# Self-balancing walking exoskeleton for gait clinics

## Who needs it and why
We run rehabilitation clinics and build and maintain our own equipment. Patients who can't stand need to practise walking upright with their hands free. The machine carries the patient on powered legs and balances both of them, without crutches.

## Patients
- Up to 90 kg, 1.55 to 1.90 m tall, hips up to 410 mm wide
- Own shoes, up to 300 mm long
- Leg lengths set by a therapist with hand tools, while the machine sits

## What it must do
- Walk on level floors at 0.2 m/s
- Rise from a seat and sit down with the patient in it
- Bend hips and knees to 100° for transfers
- Support each shin against 860 N forward and each thigh against 700 N rearward
- Work through a one-hour session on its own 48 V battery

## Limits
- Mass: 80 kg at most, without the patient
- Passes a door 800 mm wide while walking straight ahead
- Indoors, 15 to 30 °C

## Safety
- A stop button takes drive power off both legs within 50 ms, even if the software hangs
- Our clinics have a ceiling rail with a two-strap hoist. It is always attached, and must be able to hold machine and patient
- IEC 80601-2-78 applies

## Volume and service
- 30 machines a year
- Our own technicians must be able to reach the battery, electronics and joint sensors
- Choice of processes and suppliers is open

## Design

## Everything on one foot

The hardest case is one leg carrying all. My mass estimate is 91 kg, not the 80 kg asked, so I size with 91: (90 + 91) × 9.81 = 1,776 N. The centre of mass then stands over the foot, so each joint's sideways lever is its distance from the machine's middle.

Placing a foot at any position and angle takes six axes a leg, twelve in all. The legs run outside the patient's and meet behind the pelvis, leaving 460 mm between the hip drums.

## Four choices that set the layout

| Choice | Option | At the limit | Result |
|---|---|---|---|
| Hip abduction axis | beside the hip, 262 mm off the middle | 1,776 × 0.262 = 465 N·m; a size 32 reducer peaks at 372 | loses |
| | behind the pelvis, 89 mm off | 158 N·m, plus 50 from a 30 kg leg 0.17 m outboard: 208 | chosen |
| Hip flexion support | reducer's own bearing | 1,776 × 0.257 = 456 N·m of tilt; about 258 allowed | loses |
| | fork, second bearing 62 mm away | 7.4 kN at most; 13.9 kN static | chosen |
| Ankle | rotary size 32 drive | 5.0 kg for pitch alone | loses |
| | two ball screws in the calf | 2.6 kg of motors, screws and rails for both axes | chosen |
| Leg length | pins in a row of holes | moves in steps, and must be unloaded | loses |
| | M10 and M8 screws | stepless, self-locking | chosen |

The upright rotation axis sees about 520 N·m of tilt. A stay with a 30 mm plain bush, about 98 mm below the reducer's bearing, shares it. How much isn't shown: to keep the reducer within 258 N·m the stay must take at least (520 − 258) / 0.098 = 2.7 kN, so its play and stiffness have to be worked out.

The knee has only its reducer's bearing. With the leg leaning under the body, its lever is about 175 mm, which gives some 300 N·m. That is over the 258 allowed, and a weak spot. The knee must get a fork and second bearing like the hip's, which at the same 62 mm would carry 4.8 kN; it adds mass and width, and the knee's cable, which now enters where that bearing would sit, must be led round it.

## Torque, axis by axis

| Axis | Needed, N·m | Rated / peak, N·m | Speed |
|---|---|---|---|
| Abduction | 208 | 200 / 350 | 63°/s |
| Rotation | about 138, estimate | 125 / 180 | 90°/s |
| Flexion | about 149, estimate | 140 / 220 | 90°/s |
| Knee | 136 in stance | 140 / 220 | 90°/s |
| Ankle pitch | 178, load 100 mm ahead | 180 / 190 | 130°/s |
| Oblique ankle | 80, load 57 mm aside | 80 / 90 | 150°/s |

The knee figure holds for the longest leg, bent 20°: 1,640 N × 83 mm. Walking with deeper knees would pass its rated torque.

Hip and knee use hollow 160:1 strain wave units with frameless motors. The smaller motor gives 1.4 × 160 = 224 N·m before losses, and 90°/s means 2,400 rpm. Abduction takes the larger unit: 2.4 × 160 = 384 N·m before losses.

At the ankle both screws moving together pitch the foot; moving apart they turn it about an axis 38° to the floor. The rods' lever never falls below 86 mm, so 180 N·m needs 1.05 kN from each. A 1.25 N·m motor on a 5 mm lead gives 2π × 1.25 / 0.005 × 0.9 = 1.4 kN. The oblique axis's 80 N·m, at a lever of about 50 mm, adds 0.8 kN to one rod; both at once pass the motor's rating and need its peak. The rods lean up to 28° from the screws, so each nut rides on a rail carriage that takes the side force. A spring helps the ankle push off.

## Fitting the patient

Hip to knee is about 0.245 of body height, 380 to 465 mm; the thigh sets 380 to 465. A stop at 460 would fall 5 mm short for the tallest. At 465 the M10 screw still has 14 mm of thread in the nut arm, which 1,776 N shears at about 8 MPa. Knee to sole, with a 25 mm shoe sole, is about 467 to 567 mm; the shank sets 457 to 607.

The shin support swings out on a hinge once a ball lock pin is drawn. Its arm sees 860 N × 124.5 mm = 107 N·m, about 110 MPa at the pin's hole. The ankle link curves round the shoe's heel, and four load cells under each footplate tell the controller where the weight stands.

## Thirty sets a year

No piece is needed in numbers that justify casting dies or injection moulds.

| Family | Material | Process | What it asks of the shape |
|---|---|---|---|
| Pelvis beam, links, housings, feet | aluminium 7075-T6 | milled | cutter radii inside; reducer and stator bores open to one side |
| Telescope faces, stops | aluminium 7075-T6 | milled, hard anodised | 0.08 mm a side before coating |
| Back rails, handle bases | aluminium 6061-T6 | milled | pockets open to the cutter |
| Back plate, calf plates, fins, soles | aluminium 6061-T6 | laser cut, tapped | flat |
| Covers, thigh and shin shells | PA12 | powder printed | covers mostly 2.5 mm thick |
| Backrest | ABS | vacuum formed | 3° draft |
| Ankle pins, push rods | steel 42CrMo4 | turned; pins hardened and ground | round |
| Shank length nuts, spring barrels | phosphor bronze | milled, turned | plain sliding faces |
| Treads | natural rubber | laser cut | flat sheet |

Reducers, motors, ball screws, rails, bearings, load cells, battery and computer are bought.

## Cables through the joints

One 48 V trunk and one CAN FD bus run down each leg, through tubes of 24 and 31 mm bore in the hollow drives. Loops at the telescopes take up the change in length. Servo boards sit near their motors, so motor leads stay short.

Each leg switch on the power board is a pair in parallel. One alone may reach about 140 °C at full current in 45 °C air, and its limit is 150 °C. The pair halves the heat: 45 + 95 / 2 = about 93 °C.

The stop button has two contacts. Either cuts both legs' 48 V, and the servo boards then short the motor windings. That damps the joints but doesn't hold them: there are no brakes, so the hoist catches the machine. Its two eyes screw into a bar between the back rails, not into the covers.

## Building and opening it

Rails, back plate and electronics go onto the pelvis beam first. Hip drives, thighs, knees and upper shanks follow in turn. Each lower shank is built with its foot as a unit and slides up into its guide. Covers and cuffs come last.

Six screws, reached from behind, release the backrest and uncover battery and boards. Caps and lids give access to the hip and knee encoder boards; at the rotation axis the stay comes off first.

## Against the brief

| Target | Verdict |
|---|---|
| 90 kg patient | missed at the knee bearing on one leg, 300 against 258 N·m; the rotation bearing's share to be worked out; balance to be tested |
| 1.55 to 1.90 m | met in length: thigh 380 to 465 mm, knee to sole 457 to 607 mm; fit to be tried |
| Hips 410 mm | met with the legs straight ahead: 460 mm at the hip joints, about 430 mm at the backrest; missed with both legs turned the full 12° inward: the drums' front edges then stand about 380 mm apart and could squeeze the patient. The inward stops must act sooner. But as the body sways over one foot, the oblique ankle axis turns that foot outward and the hip must turn inward against it, so the stops' angles have to be worked out with the gait |
| Shoes 300 mm | met, 328 mm from heel cup to toe |
| Length setting | met: hex keys, machine seated |
| 0.2 m/s | to be tested; at 90°/s the knee can bend and straighten by at most 45° in a one-second, 200 mm step |
| Rise and sit | to be tested; seat limit below |
| 100° bend | met: hip 115°, knee 110°, before the controller halts |
| 860 and 700 N | to be proof-loaded; thigh arm estimated at 155 MPa; fatigue at both arms' holes to be worked out |
| One hour at 48 V | to be tested; 500 Wh allows 500 W on average |
| 80 kg | missed, about 91 kg before the knees' second bearings; would you accept that? |
| 800 mm door | missed if it sways fully over each foot: 681 mm over the hip caps, plus about 140 mm to each side; quicker steps must keep the sway well below (800 − 681) / 2 = 59.5 mm a side, where the caps would touch the frame; they leave the knee less than 45° to bend, and that gait is to be tested |
| Stop in 50 ms | to be tested; designed for 10 ms |
| Hoist | eyes rated 300 kg each against 181 kg at rest; the jolt of a catch to be worked out, and bar and back rails to be proof-loaded for it |
| 15 to 30 °C, IEC 80601-2-78 | to be tested |
| Service access | met for reaching them; the ankle's angle readers are bonded in, so changing one is slow |
| 30 a year | processes suit it; not costed |

Still open:

- Abduction, rotation and flexion pass their rated torque in the worst poses, as the ankle motors do under both loads. The machine steps through one-leg stance and doesn't rest in it, but the motors' heat over an hour's gait has to be worked out; if it is too much, gait or motors must change.
- Rising puts about 755 N on each knee, so 220 N·m allows a lever of 0.29 m. A 90 kg patient must lean forward and needs a raised seat, with the thighs sloping about 15° by estimate. Would raised seats suit you? The larger drive is no way out: at 63°/s the knee could bend and straighten by only 63 / 2 = 31.5° in a one-second step.
- The calf covers stand 16 mm apart, so it walks with each leg spread 3°. The legs can touch before their inward stops, so the controller must work out their gap from the joint angles and keep them apart; that is still to be made and tested with a dummy.

The model that follows doesn't have the knees' second bearings or the earlier inward hip stops yet. No patient should go into the machine before both are made, the rotation bearing's share and the support arms' fatigue worked out, the hoist bar, back rails and leg supports proof-loaded, and the stop button, the balance and the control of the legs' gap tested with a dummy. The gait for doors can follow these, but must be settled before release.

design.py (build123d, millimetres) builds the pieces and their assembly, and ends with product, the parts list, where each made piece names the folder of its shop programs. Its other words: bodies: what moves as one, the first standing still; joins: how the copies of a body hold; joints: a tree, each at 0 in the pose drawn; stops: copies that meet at the end of a range; loops: pins that close a linkage; couples: gears, screws, belts and cables; springs: their two ends; order: each copy with the way it comes from, and how far; show: about six seconds of the product at work; carries: the load of its use; yearly: how many are made in a year; spec: the ratings, loads, sizes and flows of such a product; drives: what moves each axis; balances: it walks, flies, swims or balances; harnesses: wires and cables with their ends, holds and runs, cut to length. Part 1 of 5:

FILE: design.py
"""Self-balancing walking exoskeleton with twelve powered axes. Forward is +x; sizes are given for the left leg, at +y."""

import functools
import math
from collections import defaultdict
from contextlib import contextmanager
from typing import NamedTuple

from build123d import *


# Skeleton and stance
THIGH, THIGH_RANGE = 455, (380, 465)
SHANK, KNEE_TO_SOLE_RANGE = 395, (457, 607)
ANKLE_Z, FOOT_Y, OBLIQUE = 165, 92, 38
PELVIS_LEAN, THIGH_LEAN, SHANK_LEAN = 15, 21, 20
ABDUCTION_X, ABDUCTION_Y = -215, 89
ROTATION_X, ROTATION_Y, ROTATION_Z = -135, 262, 31
HIP_Y, KNEE_Y = 268, 226  # seats of the reducers
COLUMN_Y, COLUMN_LEAN = 284, 6

# General
DRUM = 120
WALL = 2.5  # printed covers
LEAD_IN = 0.5
FIT = 0.03  # comes off the shaft of a pilot or a bonded seat
NIP = 0.02  # N7 seats of outer rings
DROP_IN = 0.15  # comes off a screwed block that lies between two milled faces
SLIDE = 0.08  # a side, on the telescopes, whose faces are hard anodised: 0.055 is left
NOSE = 1  # lead-in of tenons and tongues
DOWEL, LARGE_DOWEL = (6, 16), (8, 20)  # ISO 2338
DIAMOND_PRESS, DIAMOND_COLLAR, COLLAR_RECESS = 0.02, (1.5, 1.5), (1.75, 1.7)  # p6 shank; how far collar and recess reach beyond it, and their heights

# End stops, from the upright stance; the controller halts 2 degrees short of those at hip and knee, and 1 at the ankle
ABDUCTION_STOPS, ROTATION_STOPS, FLEXION_STOPS, KNEE_STOPS, PITCH_STOPS, OBLIQUE_STOPS = (-19, 12), (-12, 22), (-17, 117), (3, 112), (-22, 9), (-18, 18)
TOOTH, FLEXION_TOOTH = 16, (44, 88)
PEG_T, PEG_DEPTH = 11, 7  # the peg of a stop ring runs in a closed groove of the link, out of reach of fingers
PITCH_LUG, PITCH_LUG_AT, OBLIQUE_LUG, OBLIQUE_LUG_AT, LUG_H = (29, 43, 12), 80, (28, 39, 12), 90, 9  # a lug: inner radius, outer radius, width

# Back
BACK_ORIGIN, BACK_LEAN = (-186, 0, 76), 11.5
BACK_HALF, BACK_TOP, BACK_CORNER, BACK_BOTTOM = 134, 565, 92, -74
BACK_CREST = [(-98, -90), (-96, -10), (-93, 70), (-94, 150), (-107, 230), (-133, 310), (-163, 390), (-193, 470), (-219, 540), (-234, 580)]
BACK_REAR = [(-210, 120), (-249, 293), (-279, 452), (-294, 580)]
BACK_DISH, BACK_RIM, BACK_ROLL, BACKREST_T = 10, 17, 11, 3.7
DRAFT, DRAFT_FROM, DRAFT_SPREAD, BACK_LIP = 3, -247, 6.8, 0.5  # the backrest is vacuum formed, and a lip is left where its flange is cut off
BACKREST_POSTS = [(56, 8), (36, 232), (36, 452)]
HOOD_SEAM, HUMP_TOP, HUMP_REAR, PELVIS_REAR = 452, 128, -261, -283
STRAP_SLOT = ((50, 545), (86, 529), 14)
RAIL_Y, RAIL_T, BACK_PLATE_T = 116, 12, 4
BATTERY = (70, 84, 200)
COMPUTER, COMPUTER_Z = (34, 100, 72), 372
HANDLE_D, HANDLE_SWEEP, HANDLE_ROOT, HANDLE_BASE_T = 24, 38, (-145, 158), 33
HANDLE_PATH = [(0, 283), (56, 283), (75, 177), (18, 154), (0, 154)]

# Pelvis and hips
PELVIS_FLANGE, PELVIS_DRUM, PELVIS_FRONT = 148, 126, -151
LINK_REAR, LINK_HALF, LINK_SIDE = -264, 52, 240
RISER, WAY = (-204, 210), 20  # cable way in the hip link
YOKE_TOP, YOKE_CAP_TOP = 66, 80
STAY_T, STAY_BUSH, STAY_DOWELS = 8, (30, 34), [(80, -20), (80, 20)]  # second bearing of the rotation axis
ARM_BOTTOM, ARM_REAR, HIP_INNER, HIP_OUTER = -44, -76, 230, 338
CARRIER_WAY, CARRIER_SLOT = (-66, -30), 78
CHEEK_BEARING, CHEEK_SEAT = (100, 116, 8), 315  # second bearing of the flexion axis
CHEEK_Y, CHEEK_D, CHEEK_ROW, CHEEK_FOOT = (310, 323.5), 126, -70, -78.5

# Thigh
COLUMN, SLEEVE_WALL, LID_REBATE = (52, 74), 5, 1
SLEEVE_TOP, SLEEVE_END, SLEEVE_REAR, SLEEVE_FRONT = -76, -315, -34, 36
PLUG_END, COLUMN_TOP, COLUMN_FOOT = -108, -184, -396
TENON = (36, 60, 36)
NECK_HOLES, NECK_SPOT_FACE = [(230, 55), (262, 55)], 7.5  # in front, above the knee's drum
NOSE_X, NOSE_R, COVER_TOP, COVER_END = 114, 58, -22, -313
ADJUSTER_X, ADJUSTER_SEAT, NUT_ARM_Z, NUT_ARM_FOOT, KEY_WELL = 96, -62, -218, -244, 28
THIGH_CUFF, THIGH_CUFF_R, THIGH_WRAP, THIGH_SHELL_Z, THIGH_PAD_Z, CUFF_ARM_Z = (16, -146), 92, 150, -202, -194, -266
CUFF_HOLES, CUFF_ARM, CUFF_SPINE = (-27, -9, 9, 27), (15, 26), (6, 56, -168)  # section of the arm; thickness, width and top of its upright
LENGTH_STOP, LID_WINDOW = 12, (-298, -104)  # width of the stop at the thigh's longest, and the ends of the window that it stands in
LID_SCREW_X, LID_END_SCREWS, LID_BAR_SCREWS, FIN_HOLES, FIN_T = 30.5, (-84, -98, -306), (-190, -290), [(41, -150), (41, -245)], 4

# Shank
SHANK_IN, SHANK_OUT, KNEE_OUTER = 190, 227, 299
SHANK_STEP, SHANK_WEB = -145, (210, 217)
SHANK_OUTLINE = [(60, 0), (60, SHANK_STEP, 2), (33, SHANK_STEP, 6.5), (34, -223, 6), (-66, -264, 8), (-66, -395, 2), (-148, -395, 2), (-148, -191, 2), (-23, -143, 6.5), (-23, 0)]
SCREW_X, GUIDE, GIB, GIB_Y, GIB_Z = -107, (56, 14), (21, 6, 198), 34.5, -296
STRUT_IN, STRUT_WEB, STRUT_OUT, STRUT_EYE, STRUT_TOP = 172, 183.5, 204, 66, -195
READER_WAY, READER_GROOVE = 29, [(-44, -340), (-150, -340)]  # hole and groove for the pitch reader's cable
SHANK_NUT_X, SHANK_NUT_Z = 23.5, -266
SHIN_CUFF, SHIN_CUFF_R, SHIN_WRAP, SHIN_SHELL_Z, SHIN_ARM_X, SHIN_ARM_Z = (55, 95), 66, 160, -106, 126, (-117, -89)
SHIN_ARM_T, SHIN_ARM_TIP, SHIN_ARM_GAP, SHIN_ARM_SWING = 15, 8, 1.5, 98
SHIN_HINGE_X, SHIN_HINGE_FOOT, LATCH_X, LATCH_GRIP, LATCH_HOLE = 3, -126, 50, 70, 6.1

# Ankle actuators
SCREW_Y, ROD_Y, SCREW_LEAD, SCREW_TOP, SCREW_END, HUB_SEAT = 38, 64, 5, -211, -405, -226
SCREW_BEARING, UPPER_BEARING_Z, MOTOR_FLOOR = (12, 28, 8), -248, -241  # 7001, back to back
KEY, KEY_Z, KEYWAY_FLOOR, KEYWAY_ROOF = (3, 10), -219, 3.2, 6.4  # DIN 6885
FRAME_HALF, FRAME_TOP, FRAME_LEDGE, FRAME_FLOOR, FRAME_REAR, FRAME_WALL, FRAME_RIB = 80, -207, -214, -262, -39, (38, 52), 55
CALF_TOP, CALF_SLOPE = -191, KNEE_STOPS[1] - 90  # the cover's top falls away behind, so that the thigh's cuff clears it at every length
NUT_Z, NUT_BLOCK, NUT_PIN, NUT_EAR, ROD_PIN, ROD_LEAN = -345, (-36, 2), (6, -25), (34, 41), (-88, -98), 8
GUIDE_RAIL, RAIL_TOP, RAIL_HIGH, CARRIAGE, NUT_TRAVEL = 158, -243.5, 15.5, 69.2, [-21.5, 66.5]
CARRIAGE_FACE, CARRIAGE_HOLES, RAIL_FOOT, RAIL_SUNK = 25, 13, 49, 3
ROD_SCREW = (8, 25, 6, 11)  # ISO 7379: shoulder and its length, thread and its length
ROD_PIN_SEAT = 7.98  # reamed H7: it grips the 8 m6 pin of the upper rod end, which nothing else retains
BALL_NUT_BODY = 40  # DIN 69051: 28 across, under a flange 48 x 10
BARREL, SPRING_PIN = (9, -376), (-92, 30)
SPRING_D, SPRING_WIRE, SPRING_FITTED, SPRING_FREE = 24, 2.5, 57, 108

# Ankle link and foot
LINK_T, LINK_EYE, LINK_FACE, HUB = 44, (54, 79), -124, -102  # the hub stands behind a shod heel
HEEL, HEEL_R, HEEL_CUP, HEEL_WALL = -66, 41, 62, (50, 73, 77)  # back and radius of a shoe's heel; top of its cup; inside, outside and top of the side walls
PIVOT_BEARING, PIVOT_SHOULDER = (25, 47, 15), 3  # 32005
PIN_SEAT, PIN_END, PIN_PRESS = HUB - LINK_FACE, 31.5, 0.06
PIVOT_FACE = 1 + 2 * PIVOT_BEARING[2] + PIVOT_SHOULDER
TREAD_T, SOLE_T, PLATE_BOTTOM, PLATE_ROOF, PLATE_TOP = 4, 8, 17, 38, 46
FOOT_OUTLINE = [(-104, 24, 12), (-58, 75, 8), (-18, 75, 20), (10, 64, 20), (215, 64, 60), (262, 34, 25)]
SOLE_OUTLINE = [(-104, 26, 12), (-58, 62, 30), (205, 64, 30), (238, 40, 20)]
LOAD_CELLS = [(x, s * y) for x, y in ((-42, 25), (185, 33)) for s in (-1, 1)]
GLAND, HEEL_WAY, FOOT_CABLE_D = (-71, 41), 32, 3.5  # where the cables enter the foot
FOOT_STRAP = (66, 40, 5, 50, 138)  # place, width, thickness, inner radius, top
STRAP_END, STRAP_SCREW_Z, STRAP_HOLES, STRAP_SWEEP = 22, 36, (-6, 6), 150

# Boards
BOARD_T, SPACER_H = 1.6, 3
SERVO_BOARD, SERVO_HOLES = (110, 66), [(x, y) for x in (-33, 33) for y in (-29, 29)]
POWER_BOARD, POWER_HOLES = (56, 210), [(x, y) for x in (-8, 22) for y in (-100, 100)] + [(-22, -30), (-22, 30)]
FOOT_BOARD, FOOT_HOLES = (60, 56), [(x, y) for x in (-12, 12) for y in (-24, 24)]
ANKLE_BOARD, ANKLE_HOLES = (44, 100), [(-17, 0), (17, 0)]
SERVO_SOCKETS = (-25.6, -13.4, 0, 15)  # across each end: supply, bus, motor, encoders
BUS_PINS, READER_PINS = ["GND", "CANH", "CANL", "+12V"], ["+3V3", "GND", "ANGLE"]
ENCODER_PINS = ["+5V", "GND", "CLOCK_P", "CLOCK_N", "DATA_P", "DATA_N"]  # RS-422
MOTOR_TRACKS, JOINT_TRACKS = (53.9, 61.1), (32.7, 40.7)  # nonius and master track of the code rings
RING_GAP, RING_T, BOARD_BORE = 1.3, 1.5, 26
KEYPAD_PINS = ["+3V3", "GND", "KEY_1", "KEY_2", "KEY_3", "GAUGE"]
COMPUTER_PINS = ["+12V_PC", "+12V_PC", "GND", "GND", "CANH", "CANL", "CANH_R", "CANL_R"]
STOP_PINS, PANEL_PINS, FAN_PINS = ["+12V_STOP", "STOP_1", "+12V_STOP", "STOP_2"], [*BUS_PINS[:3], "+12V_PANEL"], ["+12V_FAN", "GND"]


class Motor(NamedTuple):
    od: float
    stack: float
    length: float
    gap: float
    bore: float
    slots: int


class Drive(NamedTuple):
    """A hollow strain wave unit and its frameless motor. The flange seats on z = 0, the output looks up"""

    size: int
    flange: float
    flange_t: float
    circle: float
    thread: int
    body: float
    depth: float
    face: float
    end: float
    bore: float
    shaft: float
    output: float
    output_circle: float
    input: float
    input_circle: float
    input_thread: int
    motor: Motor
    bearing: tuple
    board: float
    board_circle: float

    @property
    def stack_end(self):
        return -self.depth - 2 - (self.motor.length + self.motor.stack) / 2

    @property
    def tail(self):
        return self.stack_end - (self.motor.length - self.motor.stack) / 2 - 2.5

    @property
    def ring_top(self):
        """Of the stop ring, which lies on the flange."""
        return self.flange_t + self.thread - 1

    @property
    def peg(self):
        return self.body / 2 + 0.4, self.body / 2 + 0.4 + PEG_T, TOOTH

    @property
    def flat(self):
        """Of the cable tube, by which the link turns it."""
        return self.bore / 2 - 4.5


D25 = Drive(25, 115, 9, 102, 4, 90, 27.5, 21, -33.5, 29, 35, 76, 64, 42, 35.5, 3, Motor(85, 13, 24, 63, 51, 18), (35, 47, 7), 104, 92)
D32 = Drive(32, 147, 11, 132, 5, 115, 32.5, 25, -39.5, 36, 44, 97, 72, 54, 45, 4, Motor(100, 15, 27, 75, 62, 24), (45, 58, 7), 120, 112)
ANKLE_MOTOR, ANKLE_STACK_END = Motor(70, 18, 28, 51, 40, 18), -234
RATIO, HUB_WEB, CAP_TAB_T, CAP_SCREW_R, OUTPUT_THREAD = 160, 4, 4, 36, 5
PILOT = 0.6  # depth of the recess that centres a link on an output

PITCH = {3: 0.5, 4: 0.7, 5: 0.8, 6: 1, 8: 1.25, 10: 1.5}
CLEARANCE = {2.9: 3.4, 3: 3.4, 4: 4.5, 4.8: 5.3, 5: 5.5, 5.5: 6.2, 6: 6.6, 8: 9, 10: 11}
X, Y, Z = Vector(1, 0, 0), Vector(0, 1, 0), Vector(0, 0, 1)


def polar(r, degrees):
    return r * math.cos(math.radians(degrees)), r * math.sin(math.radians(degrees))


def place(frame, at, z=Z, x=None):
    return frame * Plane(at, x_dir=x, z_dir=z).location


def point(frame, *at):
    return (frame * Pos(*at)).position


def way(frame, direction):
    return (point(frame, *direction) - frame.position).normalized()


def across(v):
    return Vector(v.X, -v.Y, v.Z)


def opposite(where):
    """The same place on the right side."""
    plane = Plane(where)
    return Plane(across(plane.origin), x_dir=across(plane.x_dir), z_dir=across(plane.z_dir)).location


# Frames of the links, as the robot stands
FOOT = Pos(0, FOOT_Y, 0)
ANKLE = Pos(0, FOOT_Y, ANKLE_Z)
LINK = ANKLE * Rot(0, -OBLIQUE, 0)
SHIN = Pos(0, 0, ANKLE_Z) * Rot(0, SHANK_LEAN, 0) * Pos(0, 0, SHANK)
GUIDEWAY = place(SHIN, (SCREW_X, SHANK_IN, 0), Z, Y)
CALF = SHIN * Pos(SCREW_X, FOOT_Y, 0)
KNEE = SHIN * Rot(0, -SHANK_LEAN - THIGH_LEAN, 0)
HIP = KNEE * Pos(0, 0, THIGH)
SLANT = Pos(0, COLUMN_Y, 0) * Rot(-COLUMN_LEAN, 0, 0)
SLEEVE = HIP * SLANT
PELVIS = HIP * Rot(0, THIGH_LEAN + PELVIS_LEAN, 0)
TILT = Pos(BACK_ORIGIN) * Rot(0, -BACK_LEAN, 0)
BACK = PELVIS * TILT
HANDLE = place(PELVIS, (*HANDLE_ROOT, 0), Z, (*polar(1, 90 + HANDLE_SWEEP), 0))
THIGH_RING, SHIN_RING = SLEEVE * Pos(*THIGH_CUFF), SHIN * Pos(*SHIN_CUFF)
SHIN_HINGE = SHIN * Pos(SHIN_HINGE_X, SHANK_OUT - SHIN_ARM_T / 2, SHIN_HINGE_FOOT)
LATCH = place(SHIN, (LATCH_X, SHANK_OUT - SHIN_ARM_T / 2, SHANK_STEP), -Z, X)
PITCH_PIVOT = place(LINK, (0, LINK_EYE[1], 0), Y, way(LINK.inverse() * SHIN * Rot(0, -40, 0), Z))
OBLIQUE_PIVOT = place(LINK, (LINK_FACE, 0, 0), -X, Y)
ROD_FEET = [place(ANKLE, (ROD_PIN[0], y, ROD_PIN[1]), -X, Z) for y in (ROD_Y, -ROD_Y)]
BLOCKS = [CALF * Pos(0, y, NUT_Z) for y in (SCREW_Y, -SCREW_Y)]
ROD_TOPS = [place(CALF, (NUT_PIN[0], s * ROD_Y, NUT_Z + NUT_PIN[1]), Y * s, X) for s in (1, -1)]
THIGH_FIN = SLEEVE * Pos(70, FIN_T / 2 - 27, -165)
KEYPAD = place(BACK, (24, -BACK_HALF, 282), -Y, Z)
POWER_KEY = place(BACK, (24, -BACK_HALF, 360), -Y, Z)
STOP = place(BACK, (-22, 84, 350), -X, Z)
CHARGE = place(BACK, (-22, 48, 314), -X, Z)
REMOTE = place(BACK, (-22, 0, 320), -X, Z)
FAN = place(BACK, (0, -76, 385), X, Z)
RESISTOR = place(BACK, (0, 76, 391), X, Y)
HIP_SERVO = place(BACK, (SPACER_H, 80, 135), X, Z)
THIGH_SERVO = place(THIGH_FIN, (0, FIN_T / 2 + SPACER_H, 0), Y, Z)
CALF_SERVO = place(CALF, (FRAME_REAR - 3 - SPACER_H, 0, -310), -X, Z)
POWER = place(BACK, (SPACER_H, 0, 280), X, Z)
FOOT_NODE = FOOT * Pos(92, 0, TREAD_T + SOLE_T + SPACER_H)
ANKLE_READER = CALF * Pos(0, 0, FRAME_TOP)


class Joint(NamedTuple):
    """Where a drive sits: x of the housing points to where the cables come in, x of the output to where they leave."""

    drive: Drive
    housing: Location
    output: Location
    peg: float = 0  # angle of the stop ring's peg on the housing; hip flexion has a stop of its own

    @property
    def stop_ring(self):
        return self.housing * Rot(0, 0, self.peg)


ABDUCTION = Joint(D32, *(place(PELVIS, (ABDUCTION_X, ABDUCTION_Y, 0), -X, x) for x in (Z, Y)), peg=-90)
ROTATION = Joint(D25, *(place(PELVIS, (ROTATION_X, ROTATION_Y, ROTATION_Z), Z, (*polar(1, a), 0)) for a in (30, 217)), peg=-60)
FLEXION = Joint(D25, *(place(frame * Rot(0, a, 0), (0, HIP_Y, 0), -Y, X) for frame, a in ((PELVIS, 150), (HIP, 50))))
KNEE_JOINT = Joint(D25, place(KNEE, (0, KNEE_Y, 0), -Y, Z), place(SHIN, (0, KNEE_Y, 0), -Y, -Z), peg=-60)
HIP_END, KNEE_END = HIP_Y - D25.tail, KNEE_Y - D25.tail
ROD_LENGTH = (ROD_TOPS[0].position - ROD_FEET[0].position).length


class Screws(NamedTuple):
    """Like screws: each place is the face under the head, and grip is what lies between it and the thread."""

    spec: str
    grip: float
    places: list

    @property
    def d(self):
        return float(self.spec.split()[1].lstrip("M").split("x")[0])

    @property
    def length(self):
        return float(self.spec.split("x")[1])

    @property
    def both(self):
        return self._replace(places=self.places + [opposite(p) for p in self.places])


def screws(spec, grip, frame, head, points):
    return Screws(spec, grip, [place(frame, p, head) for p in points])


def paired(spec, grip, frame, y, points):
    """From both sides, at +y and -y."""
    return Screws(spec, grip, [place(frame, (x, s * y, z), Y * s) for s in (1, -1) for x, z in points])


def board_screws(frame, holes, length=8):
    return screws(f"ISO7380 M3x{length}", BOARD_T + SPACER_H, frame, Z, [(x, y, BOARD_T) for x, y in holes])


def flange_screws(j):
    d = j.drive
    grip, length = (d.ring_top, 5 * d.thread) if j.peg else (d.flange_t, 4 * d.thread)
    return screws(f"ISO4762 M{d.thread}x{length}", grip, j.housing, Z, [(*polar(d.circle / 2, a), grip) for a in range(15, 360, 30)])


def output_screws(j):
    d = j.drive  # class 12.9, 10 kN each; the twelfth place is the cables' way out
    return screws(f"ISO4762 M{OUTPUT_THREAD}x12", 5, j.output, Z, [(*polar(d.output_circle / 2, a), d.face + 5) for a in range(30, 360, 30)])


def hub_screws(d, frame):
    return screws(f"ISO7380 M{d.input_thread}x8", HUB_WEB, frame, -Z, [(*polar(d.input_circle / 2, a), d.end - HUB_WEB) for a in range(0, 360, 60)])


def encoder_screws(j, under=0):
    return screws(f"ISO7380 M3x{10 if under else 6}", BOARD_T + under, j.housing, -Z, [(*polar(j.drive.board_circle / 2, a), j.drive.tail - BOARD_T - under) for a in range(45, 360, 90)])


# Fastenings: screws in metal are set with medium threadlocker
RAIL_SCREWS = screws("ISO4762 M6x16", 5.5, PELVIS, Y, [(x, RAIL_Y + 5.5, z) for x, z in ((-160, 84), (-178, 102), (-160, 102), (-178, 120))])
RAIL_DOWELS = [place(PELVIS, (x, RAIL_Y, z), Y) for x, z in ((-178, 84), (-160, 120))]
BAR_SCREWS = screws("ISO4762 M6x16", 5.5, BACK, Y, [(21, RAIL_Y + 5.5, z) for z in (380, 395)])
RESISTOR_SCREWS = screws("ISO7380 M3x6", 2, RESISTOR, Z, [(9 * s, 10 * s, 2) for s in (1, -1)])
PLATE_SCREWS = screws("ISO7380 M5x14", BACK_PLATE_T, BACK, -X, [(-BACK_PLATE_T, RAIL_Y + 6, z) for z in (55, 135, 215, 330, 395)])
TETHER_SCREWS = screws("ISO7380 M6x16", BACK_PLATE_T, BACK, -X, [(-BACK_PLATE_T, y, 428) for y in (-70, -25, 25, 70)])
BATTERY_SCREWS = screws("ISO4762 M4x8", 4, BACK, X, [(4, y, z) for y in (-32, 32) for z in (-3, 209)])
COMPUTER_SCREWS = screws("ISO4762 M3x8", 4, BACK, X, [(4, y, COMPUTER_Z + z) for y in (-45, 45) for z in (-31, 31)])
FAN_SCREWS = screws("ISO7380 M4x20", 15, FAN, Z, [(s, s, 15) for s in (-20, 20)])
HOOD_SCREWS = screws("ISO7380 M4x8", 3, BACK, -X, [(-BACK_PLATE_T - 3, y, 450) for y in (-62, 62)])
SHELL_SCREWS = screws("ISO7380 M4x8", 3, BACK, -X, [(-BACK_PLATE_T - 3, y, z) for y in (-100, 100) for z in (120, 322)])
HUMP_SCREWS = screws("ISO7380 M4x8", 3, BACK, -X, [(-BACK_PLATE_T - 3, y, 34) for y in (-50, 50)])
BACKREST_SCREWS = screws("TAPPING 4.8x16", BACK_PLATE_T, BACK, -X, [(-BACK_PLATE_T, s * y, z) for y, z in BACKREST_POSTS for s in (1, -1)])
REMOTE_SCREWS = screws("TAPPING 2.9x9.5", 3, REMOTE, -Z, [(x, 0, -3) for x in (-25, 25)])
HANDLE_SCREWS = screws("ISO4762 M6x25", 12, PELVIS, Y, [(-160, RAIL_Y + RAIL_T + 12, z) for z in (185, 252)])
GRIP_SCREWS = screws("TAPPING 5.5x25", 7, HANDLE, -X, [(-7, 0, HANDLE_PATH[k][1]) for k in (0, -1)])
PELVIS_CAP_SCREWS = screws("ISO7380 M3x8", 2.5, ABDUCTION.housing, -Z, [(*polar(69, a), D32.tail - 2.5) for a in (-65, -115)])
LINK_LID_SCREWS = screws("ISO7380 M3x6", 1.5, PELVIS, -X, [(LINK_REAR - 1.5, y, z) for y in (145, 222) for z in (-20, 20)])
YOKE_SCREWS = screws("ISO4762 M8x20", 5.5, PELVIS, Z, [(x, y, LINK_HALF + 5.5) for x, y in ((-221, 226), (-221, 191), (-186, 191))])
YOKE_DOWELS = [(-223, 208.5), (-203.5, 188)]
STAY = ROTATION.output * Pos(0, 0, -LINK_HALF - ROTATION_Z)
STAY_SCREWS = screws("ISO10642 M8x20", STAY_T, STAY, -Z, [(u, v, -STAY_T) for u, v in ((80, 0), (97, -11), (97, 11))])
HIP_STOP = place(PELVIS, (0, HIP_Y - D25.face, 0), -Y, X)
HIP_STOP_SCREWS = screws("ISO10642 M4x20", HIP_Y - D25.face - HIP_INNER - WALL, PELVIS, -Y, [(x, HIP_INNER + WALL, 0) for x in (-81, -70.5)])
YOKE_CAP_SCREWS = screws("ISO4762 M3x8", 2.5, ROTATION.output, Z, [(*polar(46, a), YOKE_TOP - ROTATION_Z + 2.5) for a in (60, 180, 300)])
CARRIER_LID_SCREWS = screws("ISO7380 M3x8", 2, ROTATION.housing, -Z, [(*polar(56.5, a), ARM_BOTTOM - ROTATION_Z - 2) for a in (25, 110, 180, 250, 335)])
HIP_COVER_SCREWS = screws("ISO10642 M3x8", WALL, PELVIS, -Y, [(-70, HIP_INNER, z) for z in (-32, 18, 42)])
HIP_CAP_SCREWS = Screws("ISO10642 M3x8", WALL + 0.2, [place(PELVIS, (-50, HIP_END + 3.8, DRUM / 2), Z), place(PELVIS, (ARM_REAR, HIP_END + 3.8, -8), -X)])
CHEEK_SCREWS = screws("ISO10642 M6x25", CHEEK_Y[1] - CHEEK_Y[0], HIP, Y, [(x, CHEEK_Y[1], CHEEK_ROW) for x in (-13.5, 1, 15.5)])
CHEEK_DOWELS = [place(HIP, (x, CHEEK_Y[0], CHEEK_ROW + 3), Y) for x in (-26, 28)]
SLEEVE_SCREWS = screws("ISO10642 M6x20", 8, SLEEVE, -X, [(SLEEVE_REAR, y, z) for y in (-24, 0, 24) for z in (-85, -100)])
THIGH_LID_SCREWS = paired("ISO10642 M4x12", SLEEVE_WALL - LID_REBATE, SLEEVE, COLUMN[1] / 2 + SLEEVE_WALL, [(LID_SCREW_X, z) for z in LID_END_SCREWS + LID_BAR_SCREWS])
THIGH_COVER_SCREWS = paired("ISO10642 M3x10", SLEEVE_WALL, SLEEVE, COLUMN[1] / 2 + SLEEVE_WALL, [(41, z) for z in (-112, -284)])
FIN_SCREWS = screws("ISO10642 M4x14", 10, SLEEVE, -Y, [(x, -COLUMN[1] / 2, z) for x, z in FIN_HOLES])
NUT_ARM_SCREWS = screws("ISO4762 M8x25", 12, SLEEVE, X, [(COLUMN[0] / 2 + 12, 0, z) for z in (-192, -208)])
TENON_SCREWS = Screws("ISO10642 M5x16", 8, [place(SLEEVE, (s * COLUMN[0] / 2, y, z), X * s) for s in (1, -1) for y in (-17, 17) for z in (-368, -386)])
KNEE_CAP_SCREWS = screws("ISO4762 M3x8", 8.5 - CAP_TAB_T, KNEE_JOINT.housing, -Z, [(*polar(CAP_SCREW_R, a), D25.tail - BOARD_T - 8.5) for a in range(45, 360, 90)])
KNEE_COVER_SCREWS = screws("ISO10642 M3x8", 3, SHIN, -Y, [(u, SHANK_IN - 3, v) for u, v in [polar(37, a) for a in range(45, 360, 90)] + [(10, -134)]])
CUFF_ARM_SCREWS = screws("ISO4762 M6x16", 8.5, SLEEVE, -X, [(SLEEVE_REAR - 8.5, y, CUFF_ARM_Z) for y in CUFF_HOLES[:3]])
CUFF_SCREWS = screws("ISO10642 M4x10", 2.5, THIGH_RING, X, [(4.5 - THIGH_CUFF_R, y, THIGH_SHELL_Z + z) for y in (-16, 16) for z in (-24, 24)])
SHIN_PAD_SCREWS = screws("ISO10642 M5x16", SHIN_ARM_X - SHIN_CUFF[0] - SHIN_CUFF_R + 3, SHIN_RING, -X, [(SHIN_CUFF_R - 3, y, sum(SHIN_ARM_Z) / 2) for y in (-9, 9)])
GIB_SCREWS = screws("ISO10642 M5x16", GIB[1], GUIDEWAY, -X, [(-GIB[1], y, GIB_Z + z) for y in (GIB_Y, -GIB_Y) for z in (-90, -45, 0, 45, 90)])
TONGUE_SCREWS = screws("ISO10642 M6x25", STRUT_WEB - STRUT_IN, GUIDEWAY, -X, [(STRUT_IN - SHANK_IN, y, z) for y in (-10, 10) for z in (-210, -300, -380)])
SHANK_NUT_SCREWS = screws("ISO4762 M4x20", 11.5, GUIDEWAY, -X, [(-0.5, y, SHANK_NUT_Z) for y in (-9.5, 9.5)])
THRUST_SCREWS = screws("ISO4762 M6x20", 9.5, GUIDEWAY, -Z, [(SHANK_NUT_X, y, 6.5 - SHANK) for y in (-21, 21)])
FRAME_SCREWS = screws("ISO10642 M6x25", STRUT_WEB - STRUT_IN, CALF, Y, [(x, STRUT_WEB - FOOT_Y, z) for x, z in ((44, -234), (44, -280), (44, -320), (44, -360), (-30, FRAME_FLOOR + 11))])
GUIDE_RAIL_SCREWS = screws("ISO4762 M4x16", 10, CALF, -X, [(RAIL_FOOT - 10, y, z) for y in (SCREW_Y, -SCREW_Y) for z in range(-283, -SHANK, -30)])
FORK_SCREWS = screws("ISO10642 M4x20", FRAME_WALL[1] - FRAME_WALL[0], CALF, X, [(FRAME_WALL[1], y, BARREL[1]) for y in (-9, 9)])
CALF_PLATE_SCREWS = screws("ISO10642 M4x10", 3, CALF, -X, [(FRAME_REAR - 3, y, z) for y, z in ((-26, -252), (26, -252), (0, -238))])
CALF_COVER_SCREWS = screws("ISO4762 M4x10", 3, CALF, Z, [(x, y, FRAME_LEDGE + 3) for x, y in ((43, -70), (31, 0), (-32, 0))])
ANKLE_BOARD_SCREWS = screws("ISO7380 M3x6", BOARD_T, ANKLE_READER, Z, [(x, y, BOARD_T) for x, y in ANKLE_HOLES])
HEEL_SCREWS = screws("ISO4762 M8x25", 12, FOOT, -Z, [(x, s * y, PLATE_TOP - 12) for x, y in ((-88, 17), (-52, 58), (-22, 58)) for s in (1, -1)])
HEEL_DOWELS = [FOOT * Pos(-37, y, PLATE_TOP) for y in (-64, 64)]
OVERLOAD_SCREWS = screws("ISO7380 M8x12", 0, FOOT, -Z, [(-96, 0, PLATE_BOTTOM)])  # its head catches the sole's heel after 0.6, at about 4 kN, before the cells take harm
CELL_TOP_SCREWS = screws("ISO10642 M8x16", PLATE_TOP - PLATE_ROOF, FOOT, Z, [(x, y, PLATE_TOP) for x, y in LOAD_CELLS])
CELL_SOLE_SCREWS = screws("ISO10642 M8x16", SOLE_T, FOOT, -Z, [(x, y, TREAD_T) for x, y in LOAD_CELLS])
FOOT_STRAP_SCREWS = paired("ISO10642 M4x20", 14, FOOT, 64, [(FOOT_STRAP[0] + x, STRAP_SCREW_Z) for x in STRAP_HOLES])


def carriage_screws(block):
    """The upper pair lies flush, beside the nut's flange."""
    return [screws(spec, 4.7, block, -X, [(CARRIAGE_FACE - 4.7, s * CARRIAGE_HOLES, row * CARRIAGE_HOLES) for s in (1, -1)]) for spec, row in (("ISO10642 M4x10", 1), ("ISO4762 M4x10", -1))]


def nut_screws(block):
    return screws("ISO7380 M5x16", 10, block, Z, [(*polar(19, a), NUT_BLOCK[1] + 10) for a in range(45, 360, 90)])


def rod_screw(pin):
    return pin * Pos(0, 0, 8)


# Sketch and feature helpers
# Inside corners of milled pieces have the radius of their cutter
def outline(*corners):
    """A face through corners (u, v) or (u, v, radius)."""
    spots, stops = [Vector(c[0], c[1]) for c in corners], []
    for k, corner in enumerate(corners):
        here, r = spots[k], corner[2] if len(corner) > 2 else 0
        back, on = (spots[k - 1] - here).normalized(), (spots[(k + 1) % len(spots)] - here).normalized()
        half = math.acos(max(-1, back.dot(on))) / 2
        stops.append((here + back * (r / math.tan(half)), here + (back + on).normalized() * (r / math.sin(half) - r), here + on * (r / math.tan(half))) if r else (here,))
    edges = []
    for this, following in zip(stops, stops[1:] + stops[:1]):
        if len(this) == 3:
            edges.append(Edge.make_three_point_arc(*this))
        if (this[-1] - following[0]).length > 1e-6:
            edges.append(Edge.make_line(this[-1], following[0]))
    face = Face(Wire(edges))
    return face if face.normal_at().Z > 0 else -face


def symmetric(half):
    """A face from the corners on one side of the u axis."""
    return outline(*half, *[(c[0], -c[1], *c[2:]) for c in reversed(half)])


def rect(u0, u1, v0, v1, r=0):
    return outline((u0, v0, r), (u1, v0, r), (u1, v1, r), (u0, v1, r))


def centred(w, h, r=0):
    return rect(-w / 2, w / 2, -h / 2, h / 2, r)


def disc(d, u=0, v=0):
    return Face(Wire.make_circle(d / 2, Plane((u, v, 0))))


def slot(a, b, w):
    run = Vector(b) - Vector(a)
    return Pos(*a) * Rot(0, 0, math.degrees(math.atan2(run.Y, run.X))) * rect(-w / 2, run.length + w / 2, -w / 2, w / 2, w / 2)


def lug(inner, outer, wide, angle, r):
    return Rot(0, 0, angle) * rect(inner, outer, -wide / 2, wide / 2, r)


def track(inner, outer, wide, start, end, r):
    """What a lug sweeps between two angles."""
    with BuildSketch(mode=Mode.PRIVATE) as sketch:
        with BuildLine():
            rims = []
            for radius in (inner, outer):
                half = math.degrees(math.asin(wide / 2 / radius))
                rims.append(CenterArc((0, 0), radius, start - half, end - start + 2 * half))
            for t in (0, 1):
                Line(rims[0] @ t, rims[1] @ t)
        make_face()
        fillet(sketch.vertices(), r)
    return sketch.sketch.face()


def blend(r, *faces):
    """The faces as one, its inside corners rounded for the cutter."""
    with BuildSketch(mode=Mode.PRIVATE) as sketch:
        add(faces)
        face = sketch.face()
        inside = [v for v in sketch.vertices() if sum(face.is_inside(Vector(v) + Vector(*polar(0.05, a))) for a in range(2, 360, 5)) > 37]
        if inside:
            fillet(inside, r)
    return sketch.sketch.face()


def prism(axis, start, end, *faces, at=Location()):
    """Faces extruded from start to end; they are drawn in (y, z) for "x", (x, z) for "y" and (x, y) for "z"."""
    plane = {"x": Plane.YZ.offset(start), "y": Plane.XZ.offset(-end), "z": Plane.XY.offset(start)}[axis]
    with BuildPart(mode=Mode.PRIVATE) as part:
        with BuildSketch(Plane(at * plane.location)):
            add(faces)
        extrude(amount=end - start)
    return part.part


def pad(*sizes, **where):
    add(prism(*sizes, **where))


def pocket(*sizes, **where):
    add(prism(*sizes, **where), mode=Mode.SUBTRACT)


def trim(*sizes, **where):
    add(prism(*sizes, **where), mode=Mode.INTERSECT)


@functools.cache
def revolved(*corners):
    """Corners (r, z) turned about z."""
    with BuildPart(mode=Mode.PRIVATE) as part:
        with BuildSketch(Plane.XZ):
            add(outline(*corners))
        revolve(axis=Axis.Z)
    return part.part


def rounded(solid, axis, low=0, high=0):
    """The solid with the rims of its end faces rounded."""
    with BuildPart(mode=Mode.PRIVATE) as part:
        add(solid)
        for r, k in ((low, 0), (high, -1)):
            if r:
                fillet(part.faces().filter_by(GeomType.PLANE).filter_by(axis).sort_by(axis)[k].outer_wire().edges(), r)
    return part.part


def bore(frame, places, *corners, mode=Mode.SUBTRACT):
    """A turned feature at each place; corners (r, z) run from one end to the other."""
    tool = revolved(*dict.fromkeys([(0, corners[0][1]), *corners, (0, corners[-1][1])]))
    add([frame.inverse() * p * tool for p in places], mode=mode)


def boss(frame, places, d, top, bottom):
    bore(frame, places, (d / 2, top), (d / 2, bottom), mode=Mode.ADD)


def clear(frame, s, sunk=0, depth=None):
    """Clearance holes, countersunk for flat heads, and counterbored so deep."""
    r, end = CLEARANCE[s.d] / 2, -(depth or s.grip + 0.5)
    if s.spec.startswith("ISO10642"):
        head = 1.12 * s.d
        bore(frame, s.places, (head, sunk or 0.5), (head, 0), (r, r - head), (r, end))
    elif sunk:
        head = (max(6.2, 1.5 * s.d + 1.5) if s.spec.startswith("ISO4762") else 2 * s.d + 0.5) / 2
        bore(frame, s.places, (head, sunk), (head, 0), (r, 0), (r, end))
    else:
        bore(frame, s.places, (r, 0), (r, end))


def tapped(frame, s, through=0):
    """Tapped holes: through so much, or blind with the tap drill's hole beyond the thread."""
    r, pitch = s.d / 2, PITCH[s.d]
    core, thread = r - pitch / 2, -s.length - 1.6 * pitch
    if through:
        bore(frame, s.places, (r, 0.2 - s.grip), (r, -s.grip - through))
    else:
        bore(frame, s.places, (r, 0.2 - s.grip), (r, thread), (core, thread), (core, thread - 1.6 * pitch), (0, thread - 1.6 * pitch - core * math.tan(math.radians(20))))


def reamed(frame, places, d, depth):
    bore(frame, places, (d / 2 + LEAD_IN, 0), (d / 2, -LEAD_IN), (d / 2, -depth))


def dowel_seats(frame, places, d, depth):
    """For a dowel, and for a diamond pin, whose collar is shut in its recess by the piece that it locates."""
    (first, second), (wider, deep) = places, COLLAR_RECESS
    reamed(frame, [first], d, depth)
    bore(frame, [second], (d / 2 + wider, 0), (d / 2 + wider, -deep))
    reamed(frame, [second * Pos(0, 0, -deep)], d, depth - deep)


def tie_holes(frame, places, depth, apart=9):
    """Two holes with a bridge between them, for a cable tie; the cable runs along x of each place."""
    bore(frame, [p * Pos(0, s * apart / 2, 0) for p in places for s in (1, -1)], (1.7, 0), (1.7, -depth))


def drive_seat(frame, j, rim=0, under=0, holes=0, short=0):
    """Bores for reducer and stator, with the threads of flange and encoder board; so many holes between these lighten the wall."""
    d = j.drive
    mouth = [(d.flange / 2 + 0.3, rim), (d.flange / 2 + 0.3, 0)] if rim else []
    step, stator = -d.depth - 0.5, d.motor.od / 2
    bore(frame, [j.housing], *mouth, (d.body / 2 + LEAD_IN, 0), (d.body / 2, -LEAD_IN), (d.body / 2, step), (stator + LEAD_IN, step), (stator, step - LEAD_IN), (stator, d.stack_end), (stator - 1, d.stack_end), (stator - 1, d.tail))
    tapped(frame, flange_screws(j))
    tapped(frame, encoder_screws(j, under))
    if holes:
        bore(frame, [j.housing * Pos(*polar(d.circle / 2 + 1, 30 * k)) for k in range(1, holes + 1)], (4.75, 0), (4.75, d.stack_end + short))


def output_seat(frame, j, top, run):
    """Pilot, bolt circle, D-shaped seat of the cable tube and cable groove of a link on a reducer's output."""
    d = j.drive
    bore(frame, [j.output], (d.output / 2, d.face - PILOT), (d.output / 2, d.face), (d.shaft / 2 + 1, d.face), (d.shaft / 2 + 1, d.face + 1.5), (d.bore / 2 - 1, d.face + 1.5), (d.bore / 2 - 1, top))
    at, chord = frame.inverse() * j.output, math.sqrt((d.bore / 2 - 0.5) ** 2 - d.flat ** 2)
    pad("z", d.face + 1.5, top, rect(d.flat, d.bore / 2, -chord, chord), at=at)
    pocket("z", d.face + 1.5, top, slot((d.flat - 3.2, -chord), (d.flat - 3.2, chord), 6.4), at=at)
    pocket("z", d.face + 4, top, slot((0, 0), (run, 0), 16), at=at)
    clear(frame, output_screws(j), sunk=top)


def stop_groove(frame, j, start, end):
    """The peg meets its ends when the housing has turned so far against the link."""
    d, (inner, outer, wide) = j.drive, j.drive.peg
    pocket("z", d.face - PILOT, d.face + PEG_DEPTH + 0.5, track(inner - 0.4, outer + 1, wide, start, end, 3.2), at=frame.inverse() * j.stop_ring)


def cap(axis, start, end, face, r):
    """A printed cup, open at start and closed at end, where its edge is rounded."""
    inner, up = Face(face.outer_wire().offset_2d(-WALL)), end > start
    along = {"x": Axis.X, "y": Axis.Y, "z": Axis.Z}[axis]
    add(rounded(prism(axis, *sorted((start, end)), face), along, r * (not up), r * up))
    add(rounded(prism(axis, *sorted((start, end - WALL if up else end + WALL)), inner), along, (r - WALL) * (not up), (r - WALL) * up), mode=Mode.SUBTRACT)


def dome(r, rise):
    with BuildPart(mode=Mode.PRIVATE) as part:
        with BuildSketch(Plane.XZ):
            with BuildLine():
                TangentArc((0, rise), (r, 0), tangent=(1, 0))
                Polyline((r, 0), (0, 0), (0, rise))
            make_face()
        revolve(axis=Axis.Z)
    return part.part


def right_hand(left):
    with BuildPart() as part:
        add(left.mirror(Plane.XZ))
    return part.part


def turned(*corners):
    with BuildPart() as part:
        add(revolved(*corners))
    return part.part


def ring(inner, outer, low, high):
    return turned((inner / 2, low), (outer / 2, low), (outer / 2, high), (inner / 2, high))


def arc_band(r, t, height, sweep):
    """A strip bent round z, its middle toward +x."""
    with BuildPart() as part:
        with BuildSketch(Plane.XZ.rotated((0, 0, -sweep / 2))):
            add(rect(r, r + t, -height / 2, height / 2))
        revolve(axis=Axis.Z, revolution_arc=sweep)
    return part.part


def bare_board(size, holes):
    with BuildPart() as part:
        pad("z", 0, BOARD_T, centred(*size, 2))
        pocket("z", 0, BOARD_T, *[disc(3.2, *h) for h in holes])
    return part.part


# Rotary drives
def make_reducer_case(d):
    with BuildPart() as part:
        body, hole, well = (d.body - FIT) / 2, d.shaft / 2 + 0.45, d.output / 2 + 0.45
        add(revolved((hole, -d.depth), (body - 0.8, -d.depth), (body, 0.8 - d.depth), (body, 0), (d.flange / 2, 0), (d.flange / 2, d.flange_t), (body, d.flange_t), (body, d.face - 1), (well, d.face - 1), (well, 2), (hole, 2)))
        pocket("z", 0, d.flange_t, *[disc(CLEARANCE[d.thread], *polar(d.circle / 2, a)) for a in range(15, 360, 30)])
    return part.part


def make_reducer_output(d):
    hole, r = d.shaft / 2 + 0.45, (d.output - FIT) / 2
    with BuildPart() as part:
        add(revolved((hole, 2.3), (r, 2.3), (r, d.face - 0.3), (r - 0.3, d.face), (hole, d.face)))
        pocket("z", d.face - 9, d.face, *[disc(OUTPUT_THREAD, *polar(d.output_circle / 2, a)) for a in range(0, 360, 30)])
    return part.part


def make_wave_generator(d):
    with BuildPart() as part:
        add(revolved((d.bore / 2, d.end), ((d.input - FIT) / 2, d.end), ((d.input - FIT) / 2, -d.depth - 0.4), (d.shaft / 2, -d.depth - 0.4), (d.shaft / 2, d.face + 1), (d.bore / 2, d.face + 1)))
        pocket("z", d.end, d.end + 5, *[disc(d.input_thread, *polar(d.input_circle / 2, a)) for a in range(0, 360, 60)])
    return part.part


def make_stop_ring(d):
    """Centred on the reducer's case and clamped by all twelve screws of its flange."""
    at = Joint(d, Location(), Location(), 360)
    with BuildPart() as part:
        pad("z", d.flange_t, d.face - 1.5, disc(d.flange))
        with BuildPart(mode=Mode.SUBTRACT):
            pad("z", d.ring_top, d.face, disc(d.flange + 2))
            pocket("z", d.ring_top, d.face, outline((0, 0), polar(d.flange, -26), polar(d.flange, 26)))
        pad("z", d.face - 1.5, d.face + PEG_DEPTH, lug(*d.peg, 0, 3))
        pocket("z", 0, d.face, disc(d.body + 0.1))
        clear(Location(), flange_screws(at), sunk=d.face)
    return part.part


def make_stator(m):
    tall, outer, inner = (m.length - m.stack) / 2, m.od / 2 - 2.2, m.gap / 2 + 1.3
    with BuildPart() as part:
        add(ring(m.gap, m.od - FIT, 0, m.stack))
        for low in (-tall, m.stack):  # end turns, a coil on each tooth
            pad("z", low, low + tall, *[Rot(0, 0, 360 * k / m.slots) * rect(inner, outer - 0.3, -2.7 * inner / m.slots, 2.7 * inner / m.slots) for k in range(m.slots)])
    return part.part


def make_rotor(m):
    return ring(m.bore, m.gap - 1.2, -2, m.stack + 2)

def make_rotor_shaft(d):
    seat, well, mouth = (d.motor.bore - FIT) / 2, (d.bearing[1] - NIP) / 2, d.input / 2
    end, web, shoulder = d.tail + RING_GAP + RING_T, d.end - HUB_WEB, d.stack_end + d.motor.stack + 2
    with BuildPart() as part:
        add(revolved((seat - 0.3, end), (seat, end + 0.3), (seat, shoulder), (seat + 2, shoulder), (seat + 2, d.end + 3), (mouth + LEAD_IN, d.end + 3), (mouth, d.end + 3 - LEAD_IN), (mouth, d.end), (d.bore / 2, d.end),
                     (d.bore / 2, web), (well - 1.5, web), (well - 1.5, d.tail + 11.5), (well, d.tail + 11.5), (well, end + 0.3), (well + 0.3, end)))
        clear(Location(), hub_screws(d, Location()))
    return part.part


def tube_blank(d):
    stem, seat, end, top = (d.bore - 2 - FIT) / 2, (d.bearing[0] + 0.01) / 2, d.tail + RING_GAP + RING_T, d.face + 12
    return revolved((stem - 0.5, end), (seat - 0.3, end), (seat, end + 0.3), (seat, d.tail + 11.5), (stem, d.tail + 11.5), (stem, top - 0.3), (stem - 0.3, top), (stem - 1, top), (stem - 1.5, top - 0.5), (stem - 1.5, end + 2))


def make_cable_tube(d):
    """Turns with the output, shields the cables, and carries the tail bearing and the joint's code ring. The cables leave at its flat."""
    with BuildPart() as part:
        add(tube_blank(d))
        pocket("z", d.face + 1.3, d.face + 20, rect(d.flat, d.bore, -d.bore, d.bore))
    return part.part


def make_bearing_ring(size, outer):
    low, high, width = size
    split = (low + high) / 2
    return ring(split + 0.1, high, 0, width) if outer else ring(low, split, 0, width)


def make_magnet_ring(inner):
    return ring(inner, inner + 8, 0, 2)


def make_code_ring(tracks, seat):
    """A steel carrier with two tracks of fine poles on its face."""
    inner, outer = tracks[0] / 2 - 2, max(tracks[1] + 3.4, seat + 3) / 2
    return turned((inner, 0), (outer, 0), (outer, 2 * RING_T), (seat / 2, 2 * RING_T), (seat / 2, RING_T), (inner, RING_T))


def make_encoder_board(d):
    r, coils = d.board / 2, (d.motor.od + d.motor.gap) / 4
    with BuildPart() as part:
        pad("z", 0, BOARD_T, disc(d.board))
        pocket("z", 0, BOARD_T, disc(BOARD_BORE), rect(r - 13, r + 5, -11, 11, 3), rect(-coils - 4, -coils + 4, -8, 8, 3))
        pocket("z", 0, BOARD_T, *[disc(3.2, *polar(d.board_circle / 2, a)) for a in range(45, 360, 90)], *[disc(3.4, r - 23, y) for y in (-4.5, 4.5)])
    return part.part


# Back
@functools.cache
def back_outline(less=0, spread=0):
    """spread: gives the lower half, which stands further forward, what the draft takes from it."""
    w, top, low = BACK_HALF - less, BACK_TOP - less, BACK_BOTTOM + less - spread
    half = [(w, top, BACK_CORNER - less), (w + spread, 110, 300), (w + spread + 26, low, 78 + spread - less)]
    return outline(*half, *[(-y, z, r) for y, z, r in reversed(half)])


def side_face(curve, shift, far):
    """All that lies between a curve of the side view and x = far."""
    spots = [(x + shift, z) for x, z in curve]
    with BuildSketch(mode=Mode.PRIVATE) as sketch:
        with BuildLine():
            Spline(spots)
            Polyline(spots[-1], (far, spots[-1][1]), (far, spots[0][1]), spots[0])
        make_face()
    return sketch.sketch.face()


@functools.cache
def backrest_body(less=0):
    """What lies behind the dished face of the backrest."""
    reach, crest = 170, BACK_HALF - BACK_ROLL
    with BuildPart(mode=Mode.PRIVATE) as part:
        for x, z in BACK_CREST:
            middle = x - BACK_DISH - less
            edge = middle + BACK_DISH * (reach / crest) ** 2
            with BuildSketch(Plane.XY.offset(z)):
                with BuildLine():
                    ThreePointArc((edge, -reach), (middle, 0), (edge, reach))
                    Polyline((edge, reach), (-330, reach), (-330, -reach), (edge, -reach))
                make_face()
        loft()
        with BuildSketch(Plane.YZ.offset(-320)):
            add(back_outline(less - (320 + DRAFT_FROM) * math.tan(math.radians(DRAFT)), DRAFT_SPREAD))
        extrude(amount=320, taper=DRAFT, mode=Mode.INTERSECT)
        fillet(part.faces().filter_by(GeomType.BSPLINE).sort_by(SortBy.AREA)[-1].edges(), BACK_ROLL - less)
    return part.part


def strap_slots():
    a, b, w = STRAP_SLOT
    return prism("x", -250, -200, *[slot((s * a[0], a[1]), (s * b[0], b[1]), w) for s in (1, -1)])


def make_backrest():
    with BuildPart() as part:
        pad("x", -300, 0, back_outline(-BACK_LIP))
        trim("y", -200, 200, side_face(BACK_CREST, 4 - BACK_RIM, -330))
        add(backrest_body())
        add([backrest_body(BACKREST_T), strap_slots()], mode=Mode.SUBTRACT)
        trim("y", -200, 200, side_face(BACK_CREST, -BACK_RIM, 0))
    return part.part


def make_backrest_bridge(k):
    """Two posts and a rib, glued into the backrest"""
    y, z = BACKREST_POSTS[k]
    with BuildPart() as part:
        pad("x", 0, 110, slot((-y, z), (y, z), 26), at=TILT)
        add(Pos(-5, 0, 0) * backrest_body(BACKREST_T), mode=Mode.SUBTRACT)
        pad("x", 0, 110, disc(14, y, z), disc(14, -y, z), at=TILT)
        add(backrest_body(BACKREST_T), mode=Mode.INTERSECT)
        bore(PELVIS, BACKREST_SCREWS.places, (1.95, 0), (1.95, -19))
    return part.part


def rear_body(less=0):
    with BuildPart(mode=Mode.PRIVATE) as part:
        w, top, r = BACK_HALF - less, BACK_TOP - less, BACK_CORNER - less
        pad("x", -320, -50, outline((w, HUMP_TOP), (w, top, r), (-w, top, r), (-w, HUMP_TOP)))
        trim("y", -200, 200, side_face(BACK_REAR, less, 0))
        rear = part.faces().filter_by(GeomType.EXTRUSION).sort_by(SortBy.AREA)[-1]
        fillet(rear.edges().sort_by(Axis.Z)[1:], 7 - less)
    return part.part


@functools.cache
def rear_skin():
    with BuildPart(mode=Mode.PRIVATE) as part:
        add(rear_body())
        with BuildPart(mode=Mode.SUBTRACT):
            add(rear_body(WALL))
            bore(PELVIS, HOOD_SCREWS.places + SHELL_SCREWS.places, (7, 30), (7, -3))
        trim("y", -200, 200, side_face(BACK_CREST, -BACK_RIM - 0.5, -400))
        clear(PELVIS, HOOD_SCREWS, sunk=30)
        clear(PELVIS, SHELL_SCREWS, sunk=30)
        clear(PELVIS, BACKREST_SCREWS, sunk=30)  # ways in to the screws of the backrest, which covers battery and boards
    return part.part


def tether_points():
    return [place(BACK, (18, s * 111, 453), (0, s * polar(1, 36)[0], polar(1, 36)[1]), X) for s in (1, -1)]


def make_back_hood():
    with BuildPart() as part:
        add(rear_skin())
        trim("z", HOOD_SEAM + 0.3, 600, centred(800, 400))
        bore(PELVIS, tether_points(), (11, 12), (11, 0))
        pocket("x", -320, -270, *[slot((s * 76, z), (s * (172 - z / 8), z), 4) for s in (1, -1) for z in range(462, 520, 8)])  # vents
    return part.part


def make_back_shell():
    with BuildPart() as part:
        add(rear_skin())
        trim("z", HUMP_TOP + 0.3, HOOD_SEAM, centred(800, 400))
        pad("z", -4, -1, slot((-35, 0), (35, 0), 36), at=PELVIS.inverse() * KEYPAD)
        pocket("z", -1.5, 1, slot((-35, 0), (35, 0), 30.6), at=PELVIS.inverse() * KEYPAD)
        pocket("z", -6, 0, centred(16, 10, 2), at=PELVIS.inverse() * KEYPAD)
        bore(PELVIS, [POWER_KEY], (10, 1), (10, -1), (5, -1), (5, -4))
        for at, outer, inner in ((STOP, disc(36), disc(30)), (CHARGE, disc(30), disc(24)), (REMOTE, centred(76, 36, 10), centred(70, 30, 7))):  # flat lands on the rear face
            with BuildPart():
                pad("z", -14, 0, outer, at=PELVIS.inverse() * at)
                add(rear_body(WALL / 2), mode=Mode.SUBTRACT)
            pocket("z", -16, -3, inner, at=PELVIS.inverse() * at)
        bore(PELVIS, [STOP, REMOTE], (8.2, 1), (8.2, -4))
        bore(PELVIS, [CHARGE], (8.1, 1), (8.1, -4))  # GX16
        clear(PELVIS, REMOTE_SCREWS)
        bore(PELVIS, HANDLE_SCREWS.both.places, (8.5, 0), (8.5, -12))
    return part.part


def pelvis_body(less=0):
    with BuildPart(mode=Mode.PRIVATE) as part:
        add(rounded(prism("x", PELVIS_REAR + less, -60, slot((-ABDUCTION_Y, 0), (ABDUCTION_Y, 0), PELVIS_FLANGE + 7 - 2 * less)), Axis.X, low=12 - less))
        add(rounded(prism("x", HUMP_REAR + less, -60, rect(less - BACK_HALF, BACK_HALF - less, 20, HUMP_TOP - less)), Axis.X, low=7 - less))
    return part.part


def make_pelvis_cover():
    with BuildPart() as part:
        add(pelvis_body())
        with BuildPart(mode=Mode.SUBTRACT):
            add(pelvis_body(WALL))
            bore(PELVIS, HUMP_SCREWS.places, (7, 80), (7, -3))
        trim("y", -200, 200, side_face(BACK_CREST, -BACK_RIM - 0.5, -400))
        pocket("z", HUMP_TOP - 5, HUMP_TOP, rect(-208, 0, WALL - BACK_HALF, BACK_HALF - WALL, 4))
        for low, high in ((118, 200), (-200, -118)):  # windows for the hip links
            pocket("y", low, high, outline((-269, -90), (-269, 73, 4), (-234, 73, 4), (-228, 63, 4), (0, 63), (0, -90)))
        pocket("z", -90, -40, rect(-190, 0, -200, 200))
        pocket("x", -270, -255, *[slot((s * 70, z), (s * 118, z), 4) for s in (1, -1) for z in (100, 108, 116)])  # vents
        clear(PELVIS, HUMP_SCREWS, sunk=90)
        clear(PELVIS, BACKREST_SCREWS, sunk=100)
    return part.part
